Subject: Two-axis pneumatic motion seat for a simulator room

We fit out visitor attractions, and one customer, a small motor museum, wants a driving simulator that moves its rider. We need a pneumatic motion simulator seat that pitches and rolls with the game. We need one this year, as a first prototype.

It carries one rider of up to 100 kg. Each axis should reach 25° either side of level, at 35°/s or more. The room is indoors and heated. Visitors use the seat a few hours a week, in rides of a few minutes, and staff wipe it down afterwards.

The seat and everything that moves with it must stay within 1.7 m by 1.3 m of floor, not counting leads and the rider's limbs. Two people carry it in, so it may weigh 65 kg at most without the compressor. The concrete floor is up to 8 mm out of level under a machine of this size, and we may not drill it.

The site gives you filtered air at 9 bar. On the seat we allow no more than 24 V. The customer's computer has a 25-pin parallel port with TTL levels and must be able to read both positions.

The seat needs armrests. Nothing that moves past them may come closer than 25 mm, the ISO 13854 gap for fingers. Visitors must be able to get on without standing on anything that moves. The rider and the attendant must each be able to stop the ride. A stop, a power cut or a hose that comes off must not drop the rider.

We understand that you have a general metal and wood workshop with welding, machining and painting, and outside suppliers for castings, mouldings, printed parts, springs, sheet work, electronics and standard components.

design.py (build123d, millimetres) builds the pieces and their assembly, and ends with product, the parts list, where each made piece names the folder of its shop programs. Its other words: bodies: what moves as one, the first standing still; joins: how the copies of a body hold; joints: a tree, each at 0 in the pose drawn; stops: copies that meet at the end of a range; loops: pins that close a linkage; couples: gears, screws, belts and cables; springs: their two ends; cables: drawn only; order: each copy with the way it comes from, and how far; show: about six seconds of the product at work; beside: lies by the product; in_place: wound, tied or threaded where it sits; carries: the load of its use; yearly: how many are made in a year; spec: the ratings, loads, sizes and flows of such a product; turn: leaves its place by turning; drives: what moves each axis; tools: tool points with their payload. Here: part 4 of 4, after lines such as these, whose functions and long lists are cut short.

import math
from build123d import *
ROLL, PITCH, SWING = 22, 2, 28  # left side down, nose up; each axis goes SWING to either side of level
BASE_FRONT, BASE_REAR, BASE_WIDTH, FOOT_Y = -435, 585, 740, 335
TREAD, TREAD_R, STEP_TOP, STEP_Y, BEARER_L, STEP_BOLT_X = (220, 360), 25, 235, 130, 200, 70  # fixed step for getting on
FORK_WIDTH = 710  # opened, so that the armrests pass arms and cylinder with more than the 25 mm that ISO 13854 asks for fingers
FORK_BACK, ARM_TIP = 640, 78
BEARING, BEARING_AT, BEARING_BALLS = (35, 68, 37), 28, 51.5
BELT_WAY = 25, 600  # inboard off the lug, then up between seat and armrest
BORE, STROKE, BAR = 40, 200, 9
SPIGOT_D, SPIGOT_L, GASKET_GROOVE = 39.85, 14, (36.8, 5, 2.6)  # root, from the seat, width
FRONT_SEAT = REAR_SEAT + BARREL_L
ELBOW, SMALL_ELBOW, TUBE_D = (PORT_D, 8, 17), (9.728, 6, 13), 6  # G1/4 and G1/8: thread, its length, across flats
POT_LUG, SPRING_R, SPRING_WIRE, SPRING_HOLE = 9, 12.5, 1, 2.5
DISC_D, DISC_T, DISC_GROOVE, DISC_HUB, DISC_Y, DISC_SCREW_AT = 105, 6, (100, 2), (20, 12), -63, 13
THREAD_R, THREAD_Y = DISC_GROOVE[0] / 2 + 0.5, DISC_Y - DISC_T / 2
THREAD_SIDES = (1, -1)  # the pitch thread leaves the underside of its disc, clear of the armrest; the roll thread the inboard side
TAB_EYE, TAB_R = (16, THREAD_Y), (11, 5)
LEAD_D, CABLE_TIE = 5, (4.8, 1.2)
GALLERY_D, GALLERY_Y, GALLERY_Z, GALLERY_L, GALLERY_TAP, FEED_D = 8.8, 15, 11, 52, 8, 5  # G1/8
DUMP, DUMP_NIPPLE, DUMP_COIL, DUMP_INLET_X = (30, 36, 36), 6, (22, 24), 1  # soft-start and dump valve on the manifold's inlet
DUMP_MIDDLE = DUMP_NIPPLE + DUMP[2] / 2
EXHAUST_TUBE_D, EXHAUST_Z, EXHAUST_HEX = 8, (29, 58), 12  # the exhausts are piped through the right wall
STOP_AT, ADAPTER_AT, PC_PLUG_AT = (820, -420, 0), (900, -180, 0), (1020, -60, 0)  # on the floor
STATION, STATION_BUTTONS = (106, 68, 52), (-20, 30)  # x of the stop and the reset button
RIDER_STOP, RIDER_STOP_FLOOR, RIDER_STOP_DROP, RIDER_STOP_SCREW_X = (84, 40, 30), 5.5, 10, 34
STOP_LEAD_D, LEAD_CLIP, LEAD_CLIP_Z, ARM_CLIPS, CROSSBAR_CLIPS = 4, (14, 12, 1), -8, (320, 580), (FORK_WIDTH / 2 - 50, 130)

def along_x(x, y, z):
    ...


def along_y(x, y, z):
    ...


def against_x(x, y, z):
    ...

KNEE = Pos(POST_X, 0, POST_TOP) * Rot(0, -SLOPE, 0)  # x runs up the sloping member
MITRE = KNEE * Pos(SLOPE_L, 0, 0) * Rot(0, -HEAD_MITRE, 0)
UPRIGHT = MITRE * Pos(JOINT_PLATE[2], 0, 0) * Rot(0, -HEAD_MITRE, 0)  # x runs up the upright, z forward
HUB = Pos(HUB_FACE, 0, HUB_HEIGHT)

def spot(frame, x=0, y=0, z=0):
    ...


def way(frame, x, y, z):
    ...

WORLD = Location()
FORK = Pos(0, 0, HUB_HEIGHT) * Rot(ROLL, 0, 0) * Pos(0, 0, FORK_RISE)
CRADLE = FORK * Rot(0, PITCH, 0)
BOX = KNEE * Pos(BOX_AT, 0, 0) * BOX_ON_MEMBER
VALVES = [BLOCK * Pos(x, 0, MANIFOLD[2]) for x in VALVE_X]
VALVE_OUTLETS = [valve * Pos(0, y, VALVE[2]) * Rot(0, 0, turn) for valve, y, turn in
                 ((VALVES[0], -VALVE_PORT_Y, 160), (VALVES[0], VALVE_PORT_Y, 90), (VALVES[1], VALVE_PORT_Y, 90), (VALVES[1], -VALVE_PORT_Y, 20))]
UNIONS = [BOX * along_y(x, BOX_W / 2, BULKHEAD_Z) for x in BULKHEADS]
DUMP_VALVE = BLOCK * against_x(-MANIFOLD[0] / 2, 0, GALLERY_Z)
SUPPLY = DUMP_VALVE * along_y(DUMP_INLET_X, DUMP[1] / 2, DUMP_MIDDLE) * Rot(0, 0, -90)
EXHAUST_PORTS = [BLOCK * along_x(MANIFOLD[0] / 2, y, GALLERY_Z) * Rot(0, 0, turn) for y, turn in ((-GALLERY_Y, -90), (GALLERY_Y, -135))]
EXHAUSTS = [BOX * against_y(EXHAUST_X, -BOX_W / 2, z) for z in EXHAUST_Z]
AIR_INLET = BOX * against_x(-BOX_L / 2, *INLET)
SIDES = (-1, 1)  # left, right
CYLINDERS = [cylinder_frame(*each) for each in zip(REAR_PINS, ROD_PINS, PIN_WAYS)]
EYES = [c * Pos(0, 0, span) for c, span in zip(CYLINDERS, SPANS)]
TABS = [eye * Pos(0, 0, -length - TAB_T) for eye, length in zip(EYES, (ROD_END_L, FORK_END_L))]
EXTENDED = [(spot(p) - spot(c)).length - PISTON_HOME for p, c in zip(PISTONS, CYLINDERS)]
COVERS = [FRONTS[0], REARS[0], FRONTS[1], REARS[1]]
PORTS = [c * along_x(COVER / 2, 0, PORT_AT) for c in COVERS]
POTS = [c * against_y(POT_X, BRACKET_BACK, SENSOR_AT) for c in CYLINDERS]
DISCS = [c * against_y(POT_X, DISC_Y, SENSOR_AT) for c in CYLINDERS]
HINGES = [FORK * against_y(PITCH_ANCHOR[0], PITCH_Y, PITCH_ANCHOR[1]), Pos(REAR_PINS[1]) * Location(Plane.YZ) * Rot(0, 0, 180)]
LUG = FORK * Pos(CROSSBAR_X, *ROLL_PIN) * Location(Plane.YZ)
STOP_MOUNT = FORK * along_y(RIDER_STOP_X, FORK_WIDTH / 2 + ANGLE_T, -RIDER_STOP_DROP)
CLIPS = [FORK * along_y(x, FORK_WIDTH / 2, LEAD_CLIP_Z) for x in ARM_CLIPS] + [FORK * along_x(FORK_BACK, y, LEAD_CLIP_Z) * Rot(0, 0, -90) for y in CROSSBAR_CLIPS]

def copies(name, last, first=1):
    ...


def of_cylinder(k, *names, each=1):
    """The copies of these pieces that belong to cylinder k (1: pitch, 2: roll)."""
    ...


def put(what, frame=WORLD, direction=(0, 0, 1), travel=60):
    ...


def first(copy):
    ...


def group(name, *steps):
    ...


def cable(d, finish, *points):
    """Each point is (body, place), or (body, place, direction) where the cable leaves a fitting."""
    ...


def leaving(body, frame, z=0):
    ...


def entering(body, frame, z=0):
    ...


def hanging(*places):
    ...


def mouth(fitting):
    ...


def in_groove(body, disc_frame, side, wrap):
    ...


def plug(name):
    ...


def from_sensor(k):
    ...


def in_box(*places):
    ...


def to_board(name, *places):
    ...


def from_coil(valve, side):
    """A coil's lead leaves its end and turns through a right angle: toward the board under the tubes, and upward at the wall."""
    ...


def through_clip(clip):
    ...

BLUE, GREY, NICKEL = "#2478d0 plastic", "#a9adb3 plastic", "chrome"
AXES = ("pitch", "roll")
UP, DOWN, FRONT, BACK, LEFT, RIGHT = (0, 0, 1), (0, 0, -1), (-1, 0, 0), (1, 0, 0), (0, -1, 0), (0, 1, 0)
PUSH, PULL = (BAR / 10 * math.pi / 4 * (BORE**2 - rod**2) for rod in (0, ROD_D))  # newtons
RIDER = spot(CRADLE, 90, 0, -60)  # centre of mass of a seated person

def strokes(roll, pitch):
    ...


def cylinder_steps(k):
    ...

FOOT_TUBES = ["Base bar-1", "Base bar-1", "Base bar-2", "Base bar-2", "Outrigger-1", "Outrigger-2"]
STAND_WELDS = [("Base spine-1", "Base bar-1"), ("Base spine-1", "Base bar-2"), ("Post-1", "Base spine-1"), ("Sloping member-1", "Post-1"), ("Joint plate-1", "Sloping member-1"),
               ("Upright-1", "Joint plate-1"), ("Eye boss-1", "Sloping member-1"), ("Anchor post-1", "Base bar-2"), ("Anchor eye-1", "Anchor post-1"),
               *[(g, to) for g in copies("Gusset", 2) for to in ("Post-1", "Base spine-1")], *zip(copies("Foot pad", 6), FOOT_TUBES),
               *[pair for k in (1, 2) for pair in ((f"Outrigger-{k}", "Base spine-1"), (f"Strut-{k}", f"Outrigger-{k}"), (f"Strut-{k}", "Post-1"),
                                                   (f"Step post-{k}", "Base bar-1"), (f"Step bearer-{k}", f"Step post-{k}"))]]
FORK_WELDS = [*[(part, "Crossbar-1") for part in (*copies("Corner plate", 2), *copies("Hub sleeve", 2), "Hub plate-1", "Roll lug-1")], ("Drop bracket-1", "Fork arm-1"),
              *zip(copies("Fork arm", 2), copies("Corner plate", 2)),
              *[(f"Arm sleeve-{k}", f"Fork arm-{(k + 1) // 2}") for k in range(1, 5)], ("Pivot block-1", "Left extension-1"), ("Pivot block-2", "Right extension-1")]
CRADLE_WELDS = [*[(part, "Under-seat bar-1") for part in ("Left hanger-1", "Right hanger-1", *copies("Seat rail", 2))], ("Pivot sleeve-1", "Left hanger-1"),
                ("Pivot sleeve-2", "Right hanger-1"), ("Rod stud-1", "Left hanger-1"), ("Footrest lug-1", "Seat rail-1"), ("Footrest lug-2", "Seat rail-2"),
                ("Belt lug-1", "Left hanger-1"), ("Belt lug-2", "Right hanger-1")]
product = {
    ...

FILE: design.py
    "joins": [
        *[[*pair, "weld"] for pair in STAND_WELDS + FORK_WELDS + CRADLE_WELDS],  # MIG
        *[[*pair, "press"] for pair in zip(copies("Tube plug", 6), FOOT_TUBES)], *[[f"Step plug-{k}", f"Step bearer-{2 - k % 2}", "press"] for k in range(1, 5)],
        *[[f"Rail plug-{k}", f"Seat rail-{2 - k % 2}", "press"] for k in range(1, 5)], ["Upright plug-1", "Upright-1", "press"],
        *[[f"{name} plug-{k}", tube, "press"] for k, hanger_tube in enumerate(("Left hanger-1", "Right hanger-1"), 1)
          for name, tube in (("Arm", f"Fork arm-{k}"), ("Hanger", hanger_tube), ("Footrest", "Footrest-1"))],
        ["Wheel bearing outer ring-1", "Steering knuckle-1", "press"], ["Wheel bearing inner ring-1", "Wheel hub-1", "press"],
        ["Steering knuckle-1", "Upright-1", "clamp"],
        ["Hinge bearing ring-1", "Drop bracket-1", "press"], ["Hinge bearing ring-2", "Anchor eye-1", "press"], ["Lug bearing ring-1", "Roll lug-1", "press"],
        *[[f"Pivot bush-{k}", f"Pivot sleeve-{(k + 1) // 2}", "press"] for k in range(1, 5)],
        *[[f"Rod bush-{k}", f"Front cover-{k}", "press"] for k in (1, 2)],
        *[[f"Bumper-{2 * k - n}", f"{end} cushion ring-{k}", "glue"] for k in (1, 2) for n, end in ((1, "Front"), (0, "Rear"))],
        *[[f"Clamp pad-{k}", f"Sensor strap-{k}", "glue"] for k in (1, 2)],
        *[[*pair, "glue"] for pair in zip(copies("Lead clip", 4), ("Fork arm-2", "Fork arm-2", "Crossbar-1", "Crossbar-1"))],
        *[[copy, "Mounting plate-1", "press"] for copy in copies("Standoff", 4)],
        *[["Tie wire-1", to, "tie"] for to in ("Box-1", "Sloping member-1")],
        *[[f"Cable tie-{k}", f"Clevis-{k}", "tie"] for k in (1, 2)],
    ],
    # The ranges of roll and pitch are the controller's; the cylinders' ends stop the seat a few degrees further on.
    "joints": [
        {"name": "roll", "type": "hinge", "on": "stand", "moves": "fork", "at": spot(HUB, BEARING_AT + BEARING[2] / 2), "axis": BACK, "range": [-SWING - ROLL, SWING - ROLL]},
        {"name": "pitch", "type": "hinge", "on": "fork", "moves": "cradle", "at": spot(FORK), "axis": way(FORK, *RIGHT), "range": [-SWING - PITCH, SWING - PITCH]},
        *[joint for axis, base, c, out, d in zip(AXES, ("fork", "stand"), CYLINDERS, EXTENDED, DISCS) for joint in (
            {"name": f"{axis} cylinder swing", "type": "ball", "on": base, "moves": f"{axis} barrel", "at": spot(c), "axis": way(c, *RIGHT),
             "range": {"turn": [-6, 6], "tilt": [-2, 2], "lean": [-2, 2]}},
            {"name": f"{axis} stroke", "type": "slide", "on": f"{axis} barrel", "moves": f"{axis} rod", "at": spot(c, 0, 0, FRONT_SEAT), "axis": way(c, *UP),
             "range": [-out, STROKE - out]},
            {"name": f"{axis} sensor", "type": "hinge", "on": f"{axis} barrel", "moves": f"{axis} disc", "at": spot(d), "axis": way(c, *RIGHT)})],
    ],
    "loops": [{"between": [f"{axis} rod", body], "at": spot(eye), "axis": way(eye, *RIGHT), "type": "ball"} for axis, body, eye in zip(AXES, ("cradle", "fork"), EYES)],
    "stops": [stop for k, (axis, out) in enumerate(zip(AXES, EXTENDED), 1) for stop in (
        {"joint": f"{axis} stroke", "at": -out, "between": [f"Bumper-{2 * k}", f"Rear cover-{k}"]},
        {"joint": f"{axis} stroke", "at": STROKE - out, "between": [f"Bumper-{2 * k - 1}", f"Front cover-{k}"]})],
    "couples": [{"follows": f"{axis} sensor", "drive": f"{axis} stroke", "ratio": -side * math.degrees(1 / THREAD_R), "cable": True} for axis, side in zip(AXES, THREAD_SIDES)],
    "springs": [{"copy": f"Return spring-{k}", "from": [f"{axis} barrel", spot(p, 0, -SPRING_R, 0)], "to": [f"{axis} disc", spot(d, 0, SPRING_R, DISC_T)]}
                for k, (axis, p, d) in enumerate(zip(AXES, POTS, DISCS), 1)],
    # Rated: pulling at 9 bar; peak: pushing. The closed centre of the valves holds the seat, and there is no brake.
    "drives": [{"joint": f"{axis} stroke", "by": [f"Barrel-{k}", f"Piston-{k}"], "rated": round(PULL), "peak": round(PUSH), "speed": 150, "brake": False} for k, axis in enumerate(AXES, 1)],
    "tools": [{"on": "Chair-1", "at": RIDER, "payload_kg": 100}],
    "carries": [{"on": ["Chair-1"], "newtons": 1000}],
    "beside": ["Stop station-1", "Stop button-1", "Reset button-1", "Power adapter-1", "Computer plug-1"],
    # 24 V, 1.5 A: power adapter, white lead, J1, fuse F1, diode D1. It feeds the 5 V regulator, and the coils through both stop buttons and relay K1.
    # Stops: the floor station (J2, grey lead) and the rider's (J10, thin black lead) lie in series. Either drops K1, and only the station's reset button picks it up again.
    # Watchdog: U5 drops K1 and shuts gate U2 if the computer's pulses stop for 0.1 s.
    # Coils, 5 x 24 V, 0.125 A: four through gate U2 and transistors Q1 to Q4 (J6 to J9), the dump valve's straight from K1 (J11); one lead and one flyback diode each.
    # 5 V, 0.03 A: regulator U1; it feeds gate U2, converter U3, buffer U4, watchdog U5 and both potentiometers (J3 pitch, J4 roll, black leads).
    # Computer: four valve lines, the pulse line, the converter's serial lines and a line that reports K1, all at TTL levels, on J5, thick black lead. No brake, no fan.
    # Air, 9 bar from the compressor's filter-regulator: inlet coupling, soft-start and dump valve, manifold, one 5/3 valve an axis, four blue tubes with a throttle at
    # each end, two open exhausts through the wall. A stop vents the manifold and centres the valves; the air in the cylinders holds the seat until the bleed buttons let it out.
    "cables": [
        cable(TUBE_D, BLUE, leaving("pitch barrel", mouth(PORTS[0])), *hanging((314, -270, 731), (318, -280, 603), (392, -285, 525), (475, -280, 552), (510, -272, 693),
                                                                              (581, -255, 762), (645, -238, 722), (662, -215, 655)), entering("stand", UNIONS[1], 12)),
        cable(TUBE_D, BLUE, leaving("pitch barrel", mouth(PORTS[1])), *hanging((385, -258, 748), (362, -262, 675), (422, -270, 567), (476, -280, 652), (522, -280, 752), (585, -268, 769),
                                                                              (675, -265, 712), (765, -290, 702), (825, -270, 656), (779, -235, 612), (690, -205, 606)),
              entering("stand", UNIONS[0], 12)),
        cable(TUBE_D, BLUE, leaving("roll barrel", mouth(PORTS[2])), *hanging((603, -140, 730), (618, -152, 672)), entering("stand", UNIONS[2], 12)),
        cable(TUBE_D, BLUE, leaving("roll barrel", mouth(PORTS[3])), *hanging((585, -140, 640), (590, -128, 720), (640, -140, 780), (684, -170, 814), (711, -195, 776), (700, -198, 690)),
              entering("stand", UNIONS[3], 12)),
        *[cable(TUBE_D, BLUE, leaving("stand", mouth(outlet)), leaving("stand", union_frame, -16)) for outlet, union_frame in zip(VALVE_OUTLETS, UNIONS)],
        cable(TUBE_D, BLUE, entering("stand", AIR_INLET, -16), entering("stand", mouth(SUPPLY))),
        *[cable(EXHAUST_TUBE_D, BLUE, leaving("stand", mouth(port)), leaving("stand", exhaust, -16)) for port, exhaust in zip(EXHAUST_PORTS, EXHAUSTS)],
        cable(LEAD_D, "black rubber", *from_sensor(0),
              *hanging((665, -285, 885), (710, -275, 831), (731, -265, 753), (721, -255, 683), (690, -245, 618), (660, -225, 540), (690, -195, 497), (735, -180, 520), (725, -175, 610)),
              *to_board("pitch pot")),
        cable(LEAD_D, "black rubber", *from_sensor(1), *hanging((585, -265, 415), (680, -240, 500), (745, -195, 620)), *to_board("roll pot")),
        cable(6, "white plastic", leaving("stand", Pos(ADAPTER_AT) * against_x(-55, 0, 16)), *hanging((790, -185, 120), (787, -185, 480), (775, -182, 640)), *to_board("supply")),
        cable(8, "black rubber", leaving("stand", Pos(PC_PLUG_AT) * against_x(-22.5, 0, 8)), *hanging((900, -90, 120), (850, -170, 560), (800, -180, 670)), *to_board("computer")),
        cable(5, "dark grey plastic", leaving("stand", Pos(STOP_AT) * along_y(0, STATION[1] / 2, 20)), *hanging((790, -300, 110), (745, -215, 480), (715, -195, 630)),
              *to_board("stop", (28, 50, 62), (22, -25, 66))),
        cable(STOP_LEAD_D, "black rubber", leaving("fork", STOP_MOUNT * along_x(RIDER_STOP[0] / 2, 12, 10)), ("fork", spot(FORK, 255, FORK_WIDTH / 2 + 12, -21)), *map(through_clip, CLIPS[:2]),
              ("fork", spot(FORK, FORK_BACK + 4, FORK_WIDTH / 2 + 4, LEAD_CLIP_Z)), *map(through_clip, CLIPS[2:]), ("fork", spot(FORK, 672, 92, -30)),
              *hanging((705, 100, 990), (735, 145, 885), (685, 182, 802)), *to_board("rider stop")),
        cable(3, "red plastic", *from_coil(VALVES[0], 1), *in_box((-30, 74, 50), (8, 45, 52)), entering("stand", plug("pitch in"))),
        cable(3, "red plastic", *from_coil(VALVES[1], 1), *in_box((-12, 58, 59), (6, 24, 60)), entering("stand", plug("roll in"))),
        *[cable(3, "red plastic", *from_coil(v, -1), ("stand", spot(v, 14, -72, 44)), *in_box((4, y, 72)), entering("stand", plug(name)))
          for v, y, name in zip(VALVES, (-30, -45), ("pitch out", "roll out"))],
        cable(3, "red plastic", leaving("stand", DUMP_VALVE * along_x(DUMP[0] / 2 - GALLERY_Z + DUMP_COIL[0] / 2, -50, DUMP_MIDDLE)), *in_box((-90, -68, 88), (-10, -55, 92)),
              entering("stand", plug("dump"))),
        *[cable(0.6, "white plastic", in_groove(f"{axis} disc", d, side, 0), *[in_groove(f"{axis} barrel", d, side, wrap) for wrap in range(30, 271, 30)],
                leaving(f"{axis} rod", t * Pos(*TAB_EYE, 0))) for axis, d, t, side in zip(AXES, DISCS, TABS, THREAD_SIDES)],
    ],
    "order": [
        group("stand", first("Base spine-1"), put("Base bar-1", WORLD, FRONT), put("Base bar-2", WORLD, BACK), put("Outrigger-1", WORLD, LEFT), put("Outrigger-2", WORLD, RIGHT),
              put(copies("Foot pad", 6), WORLD, DOWN, 10), put("Post-1"), put(copies("Gusset", 2), travel=500), put("Strut-1", WORLD, LEFT), put("Strut-2", WORLD, RIGHT),
              put(copies("Step post", 2)), put(copies("Step bearer", 2)), put("Anchor post-1"), put("Anchor eye-1"),
              put("Sloping member-1", KNEE, BACK), put("Joint plate-1", MITRE, BACK), put("Upright-1", UPRIGHT, BACK), put("Eye boss-1")),
        *[group(f"foot {k}", first(f"Foot-{k}"), put(f"Foot nut-{k}", travel=30)) for k in range(1, 7)],
        group("fork", first("Crossbar-1"), put(copies("Hub sleeve", 2), FORK, FRONT), put("Hub plate-1", FORK, BACK), put("Roll lug-1", FORK, DOWN),
              put(copies("Corner plate", 2), FORK, FRONT), put(copies("Fork arm", 2), FORK, FRONT), put(copies("Arm sleeve", 2), FORK, LEFT), put(copies("Arm sleeve", 4, 3), FORK, RIGHT), put("Drop bracket-1", FORK, DOWN)),
        group("left extension", first("Left extension-1"), put("Pivot block-1", FORK, DOWN)),
        group("right extension", first("Right extension-1"), put("Pivot block-2", FORK, DOWN)),
        group("cradle", first("Under-seat bar-1"), put(["Left hanger-1", "Right hanger-1"], CRADLE), put(["Pivot sleeve-1", "Rod stud-1"], CRADLE, LEFT), put("Pivot sleeve-2", CRADLE, RIGHT),
              put(copies("Seat rail", 2), CRADLE), put(copies("Footrest lug", 2), CRADLE, DOWN), put(copies("Belt lug", 2), CRADLE, BACK)),
        group("seat", first("@cradle"), put(copies("Hanger plug", 2), CRADLE, UP, 20), put(copies("Rail plug", 2), CRADLE, FRONT, 20), put(copies("Rail plug", 4, 3), CRADLE, BACK, 20),
              put("Footrest-1", CRADLE, DOWN), put(copies("Footrest plug", 2), CRADLE, FRONT, 20), put(copies("Footrest bolt", 2), CRADLE, LEFT), put(copies("Footrest bolt", 4, 3), CRADLE, RIGHT),
              put(copies("Footrest nut", 2), CRADLE, RIGHT, 20), put(copies("Footrest nut", 4, 3), CRADLE, LEFT, 20), put("Seat board-1", CRADLE, UP, 400), put("Chair-1", CRADLE, UP, 450),
              put(copies("Chair sleeve", 4), CRADLE), put(copies("Chair washer", 4), CRADLE), put(copies("Chair bolt", 4), CRADLE, UP, 70), put(copies("Chair nut", 4), CRADLE, DOWN),
              *[{"put": [f"{name} belt-1"], "path": [way(CRADLE, 0, -side * BELT_WAY[0], 0), way(CRADLE, 0, 0, BELT_WAY[1])]} for name, side in zip(("Left", "Right"), SIDES)],
              put("Belt bolt-1", CRADLE, LEFT), put("Belt bolt-2", CRADLE, RIGHT), put("Belt nut-1", CRADLE, RIGHT, 16), put("Belt nut-2", CRADLE, LEFT, 16),
              put(["Pivot bush-2", "Pivot bush-3"], CRADLE, LEFT, 20), put(["Pivot bush-1", "Pivot bush-4"], CRADLE, RIGHT, 20)),
        group("hub", first("Steering knuckle-1"), put(["Wheel bearing outer ring-1", "Wheel bearing inner ring-1"], WORLD, FRONT), put("Circlip-1", WORLD, FRONT, 20),
              put("Wheel hub-1", WORLD, FRONT), put("Hub washer-1", WORLD, BACK, 20), put("Spindle bolt-1", WORLD, BACK, 110), put("Spindle nut-1", WORLD, FRONT, 40)),
        group("eye bolt", first("Eye bolt-1"), put("Eye washer-1", WORLD, DOWN)),
        *cylinder_steps(1), *cylinder_steps(2),
        group("manifold", first("Manifold-1"), put("Dump valve-1", DUMP_VALVE, UP, 20), put("Supply fitting-1", SUPPLY, UP, 20), put(copies("Exhaust elbow", 2), BOX, BACK, 20)),
        group("valve plate", first("Mounting plate-1"), put(copies("Standoff", 4), BOX, DOWN, 20), put("@manifold", BOX), put(copies("Manifold screw", 2), BOX, DOWN, 20),
              put(copies("Solenoid valve", 2), BOX), put(copies("Valve screw", 4), BOX), put(["Restrictor elbow-1", *copies("Valve elbow", 3)], BOX, UP, 30), put("Driver board-1", BOX), put(copies("Board screw", 4), BOX)),
        group("box", first("Box-1"), put([*copies("Bulkhead union", 4), *copies("Cable gland", 4), "Large cable gland-1"], BOX, RIGHT, 30), put("Air inlet-1", BOX, FRONT, 30),
              put(["Breather-1", "Cable gland-5", *copies("Exhaust bulkhead", 2)], BOX, LEFT, 30), put(copies("Silencer", 2), BOX, LEFT, 20),
              put([*copies("Wall nut", 4), *copies("Wall nut", 9, 6), "Large wall nut-1"], BOX, LEFT, 20), put("Wall nut-5", BOX, BACK, 20),
              put(["Wall nut-10", *copies("Large wall nut", 4, 2)], BOX, RIGHT, 20), put("@valve plate", BOX, UP, 120), put(copies("Plate screw", 4), BOX, UP, 100),
              put("Lid-1", BOX), put(copies("Lid screw", 4), BOX)),
        first("@stand"), *[put(f"@foot {k}", WORLD, DOWN, 30) for k in range(1, 7)],
        put(copies("Tube plug", 6)[::2], WORLD, LEFT, 20), put(copies("Tube plug", 6)[1::2], WORLD, RIGHT, 20),
        put(copies("Step plug", 2), WORLD, FRONT, 20), put(copies("Step plug", 4, 3), WORLD, BACK, 20), put("Step tread-1"), put(copies("Step washer", 4)),
        put(copies("Step bolt", 4), travel=70), put(copies("Step nut", 4), WORLD, DOWN, 30),
        put("Upright plug-1", UPRIGHT, BACK, 20), put("@hub", UPRIGHT, BACK, 300),
        {"put": ["Eye bush-1"], "path": [[0, 0, 30], [0, -60, 0]]}, {"put": ["@eye bolt"], "path": [[0, 0, 41], [0, -60, 0]]},
        put("Pinch bolt-1", WORLD, LEFT, 70), put("Pinch nut-1", WORLD, RIGHT, 30), put("@box", BOX), {"put": ["Tie wire-1"], "in_place": "tied"},
        put("@fork", WORLD, FRONT), put(copies("Wheel bolt washer", 4), WORLD, FRONT), put([*copies("Long wheel bolt", 2), *copies("Short wheel bolt", 2)], WORLD, FRONT, 80),
        put(copies("Arm plug", 2), FORK, FRONT, 20), put(["@left extension", "@right extension"], FORK), put(copies("Cross bolt", 2), FORK, RIGHT, 80), put(copies("Cross bolt", 4, 3), FORK, LEFT, 80),
        put(copies("Cross bolt washer", 2), FORK, LEFT), put(copies("Cross bolt washer", 4, 3), FORK, RIGHT), put(copies("Cross bolt nut", 2), FORK, LEFT),
        put(copies("Cross bolt nut", 4, 3), FORK, RIGHT), put(copies("Top screw", 2), FORK),
        put(["Rider stop-1", "Rider stop button-1"], STOP_MOUNT), put(copies("Rider stop screw", 2), STOP_MOUNT),
        put(copies("Lead clip", 2), FORK, RIGHT, 20), put(copies("Lead clip", 4, 3), FORK, BACK, 20),
        put("@seat", FORK, FRONT, 450), put(copies("Thrust washer", 4), FORK), put("Pivot screw-1", FORK, RIGHT), put("Pivot screw-2", FORK, LEFT),
        *[put(of_cylinder(k, "Hinge bearing ring", "Hinge bearing ball"), hinge, UP, 30) for k, hinge in enumerate(HINGES, 1)],
        put(["Lug bearing ring-1", "Lug bearing ball-1"], LUG, UP, 30),
        {"put": ["@cylinder 2"], "path": [way(CYLINDERS[1], -30, 0, 0), way(CYLINDERS[1], 0, 0, 8), [-75, 0, 0], [-90, -250, -150]]},
        put(["Clevis pin-2", "Fork end pin-1"], CYLINDERS[1], RIGHT, 70), put(["Pin clip-2", "Pin clip-3"], CYLINDERS[1], FRONT, 30),
        put("@cylinder 1", FORK, DOWN, 80), put("Clevis pin-1", FORK, LEFT, 70), put("Pin clip-1", CYLINDERS[0], FRONT, 30), put("Rod end bolt-1", FORK, LEFT),
        {"put": copies("Cable tie", 2), "in_place": "tied"},
        put(["Stop station-1", "Stop button-1", "Reset button-1"]), put(["Power adapter-1", "Computer plug-1"]),
    ],
    "show": [{"move": strokes(roll, pitch), "seconds": seconds}
             for roll, pitch, seconds in ((0, 0, 0.8), (0, 24, 0.8), (0, -24, 1.3), (-24, 0, 1), (10, 16, 1.2), (ROLL, PITCH, 0.9))],
    "spec": {"grams": 51000, "volts": 24, "watts": 11, "mates": [["Wheel hub-1", "PCD 98"]],
             "loads": [{"on": "Step tread-1", "newtons": 1000, "way": DOWN, "at": (BASE_FRONT - STEP_BOLT_X, 0, STEP_TOP)}],
             "flows": [{"of": "air", "bar": BAR, "in": spot(port, 0, 0, 4), "out": spot(c, 14, 0, -SPIGOT_L - 1.5), "bore": 4} for port, c in zip(PORTS, COVERS)]},
}
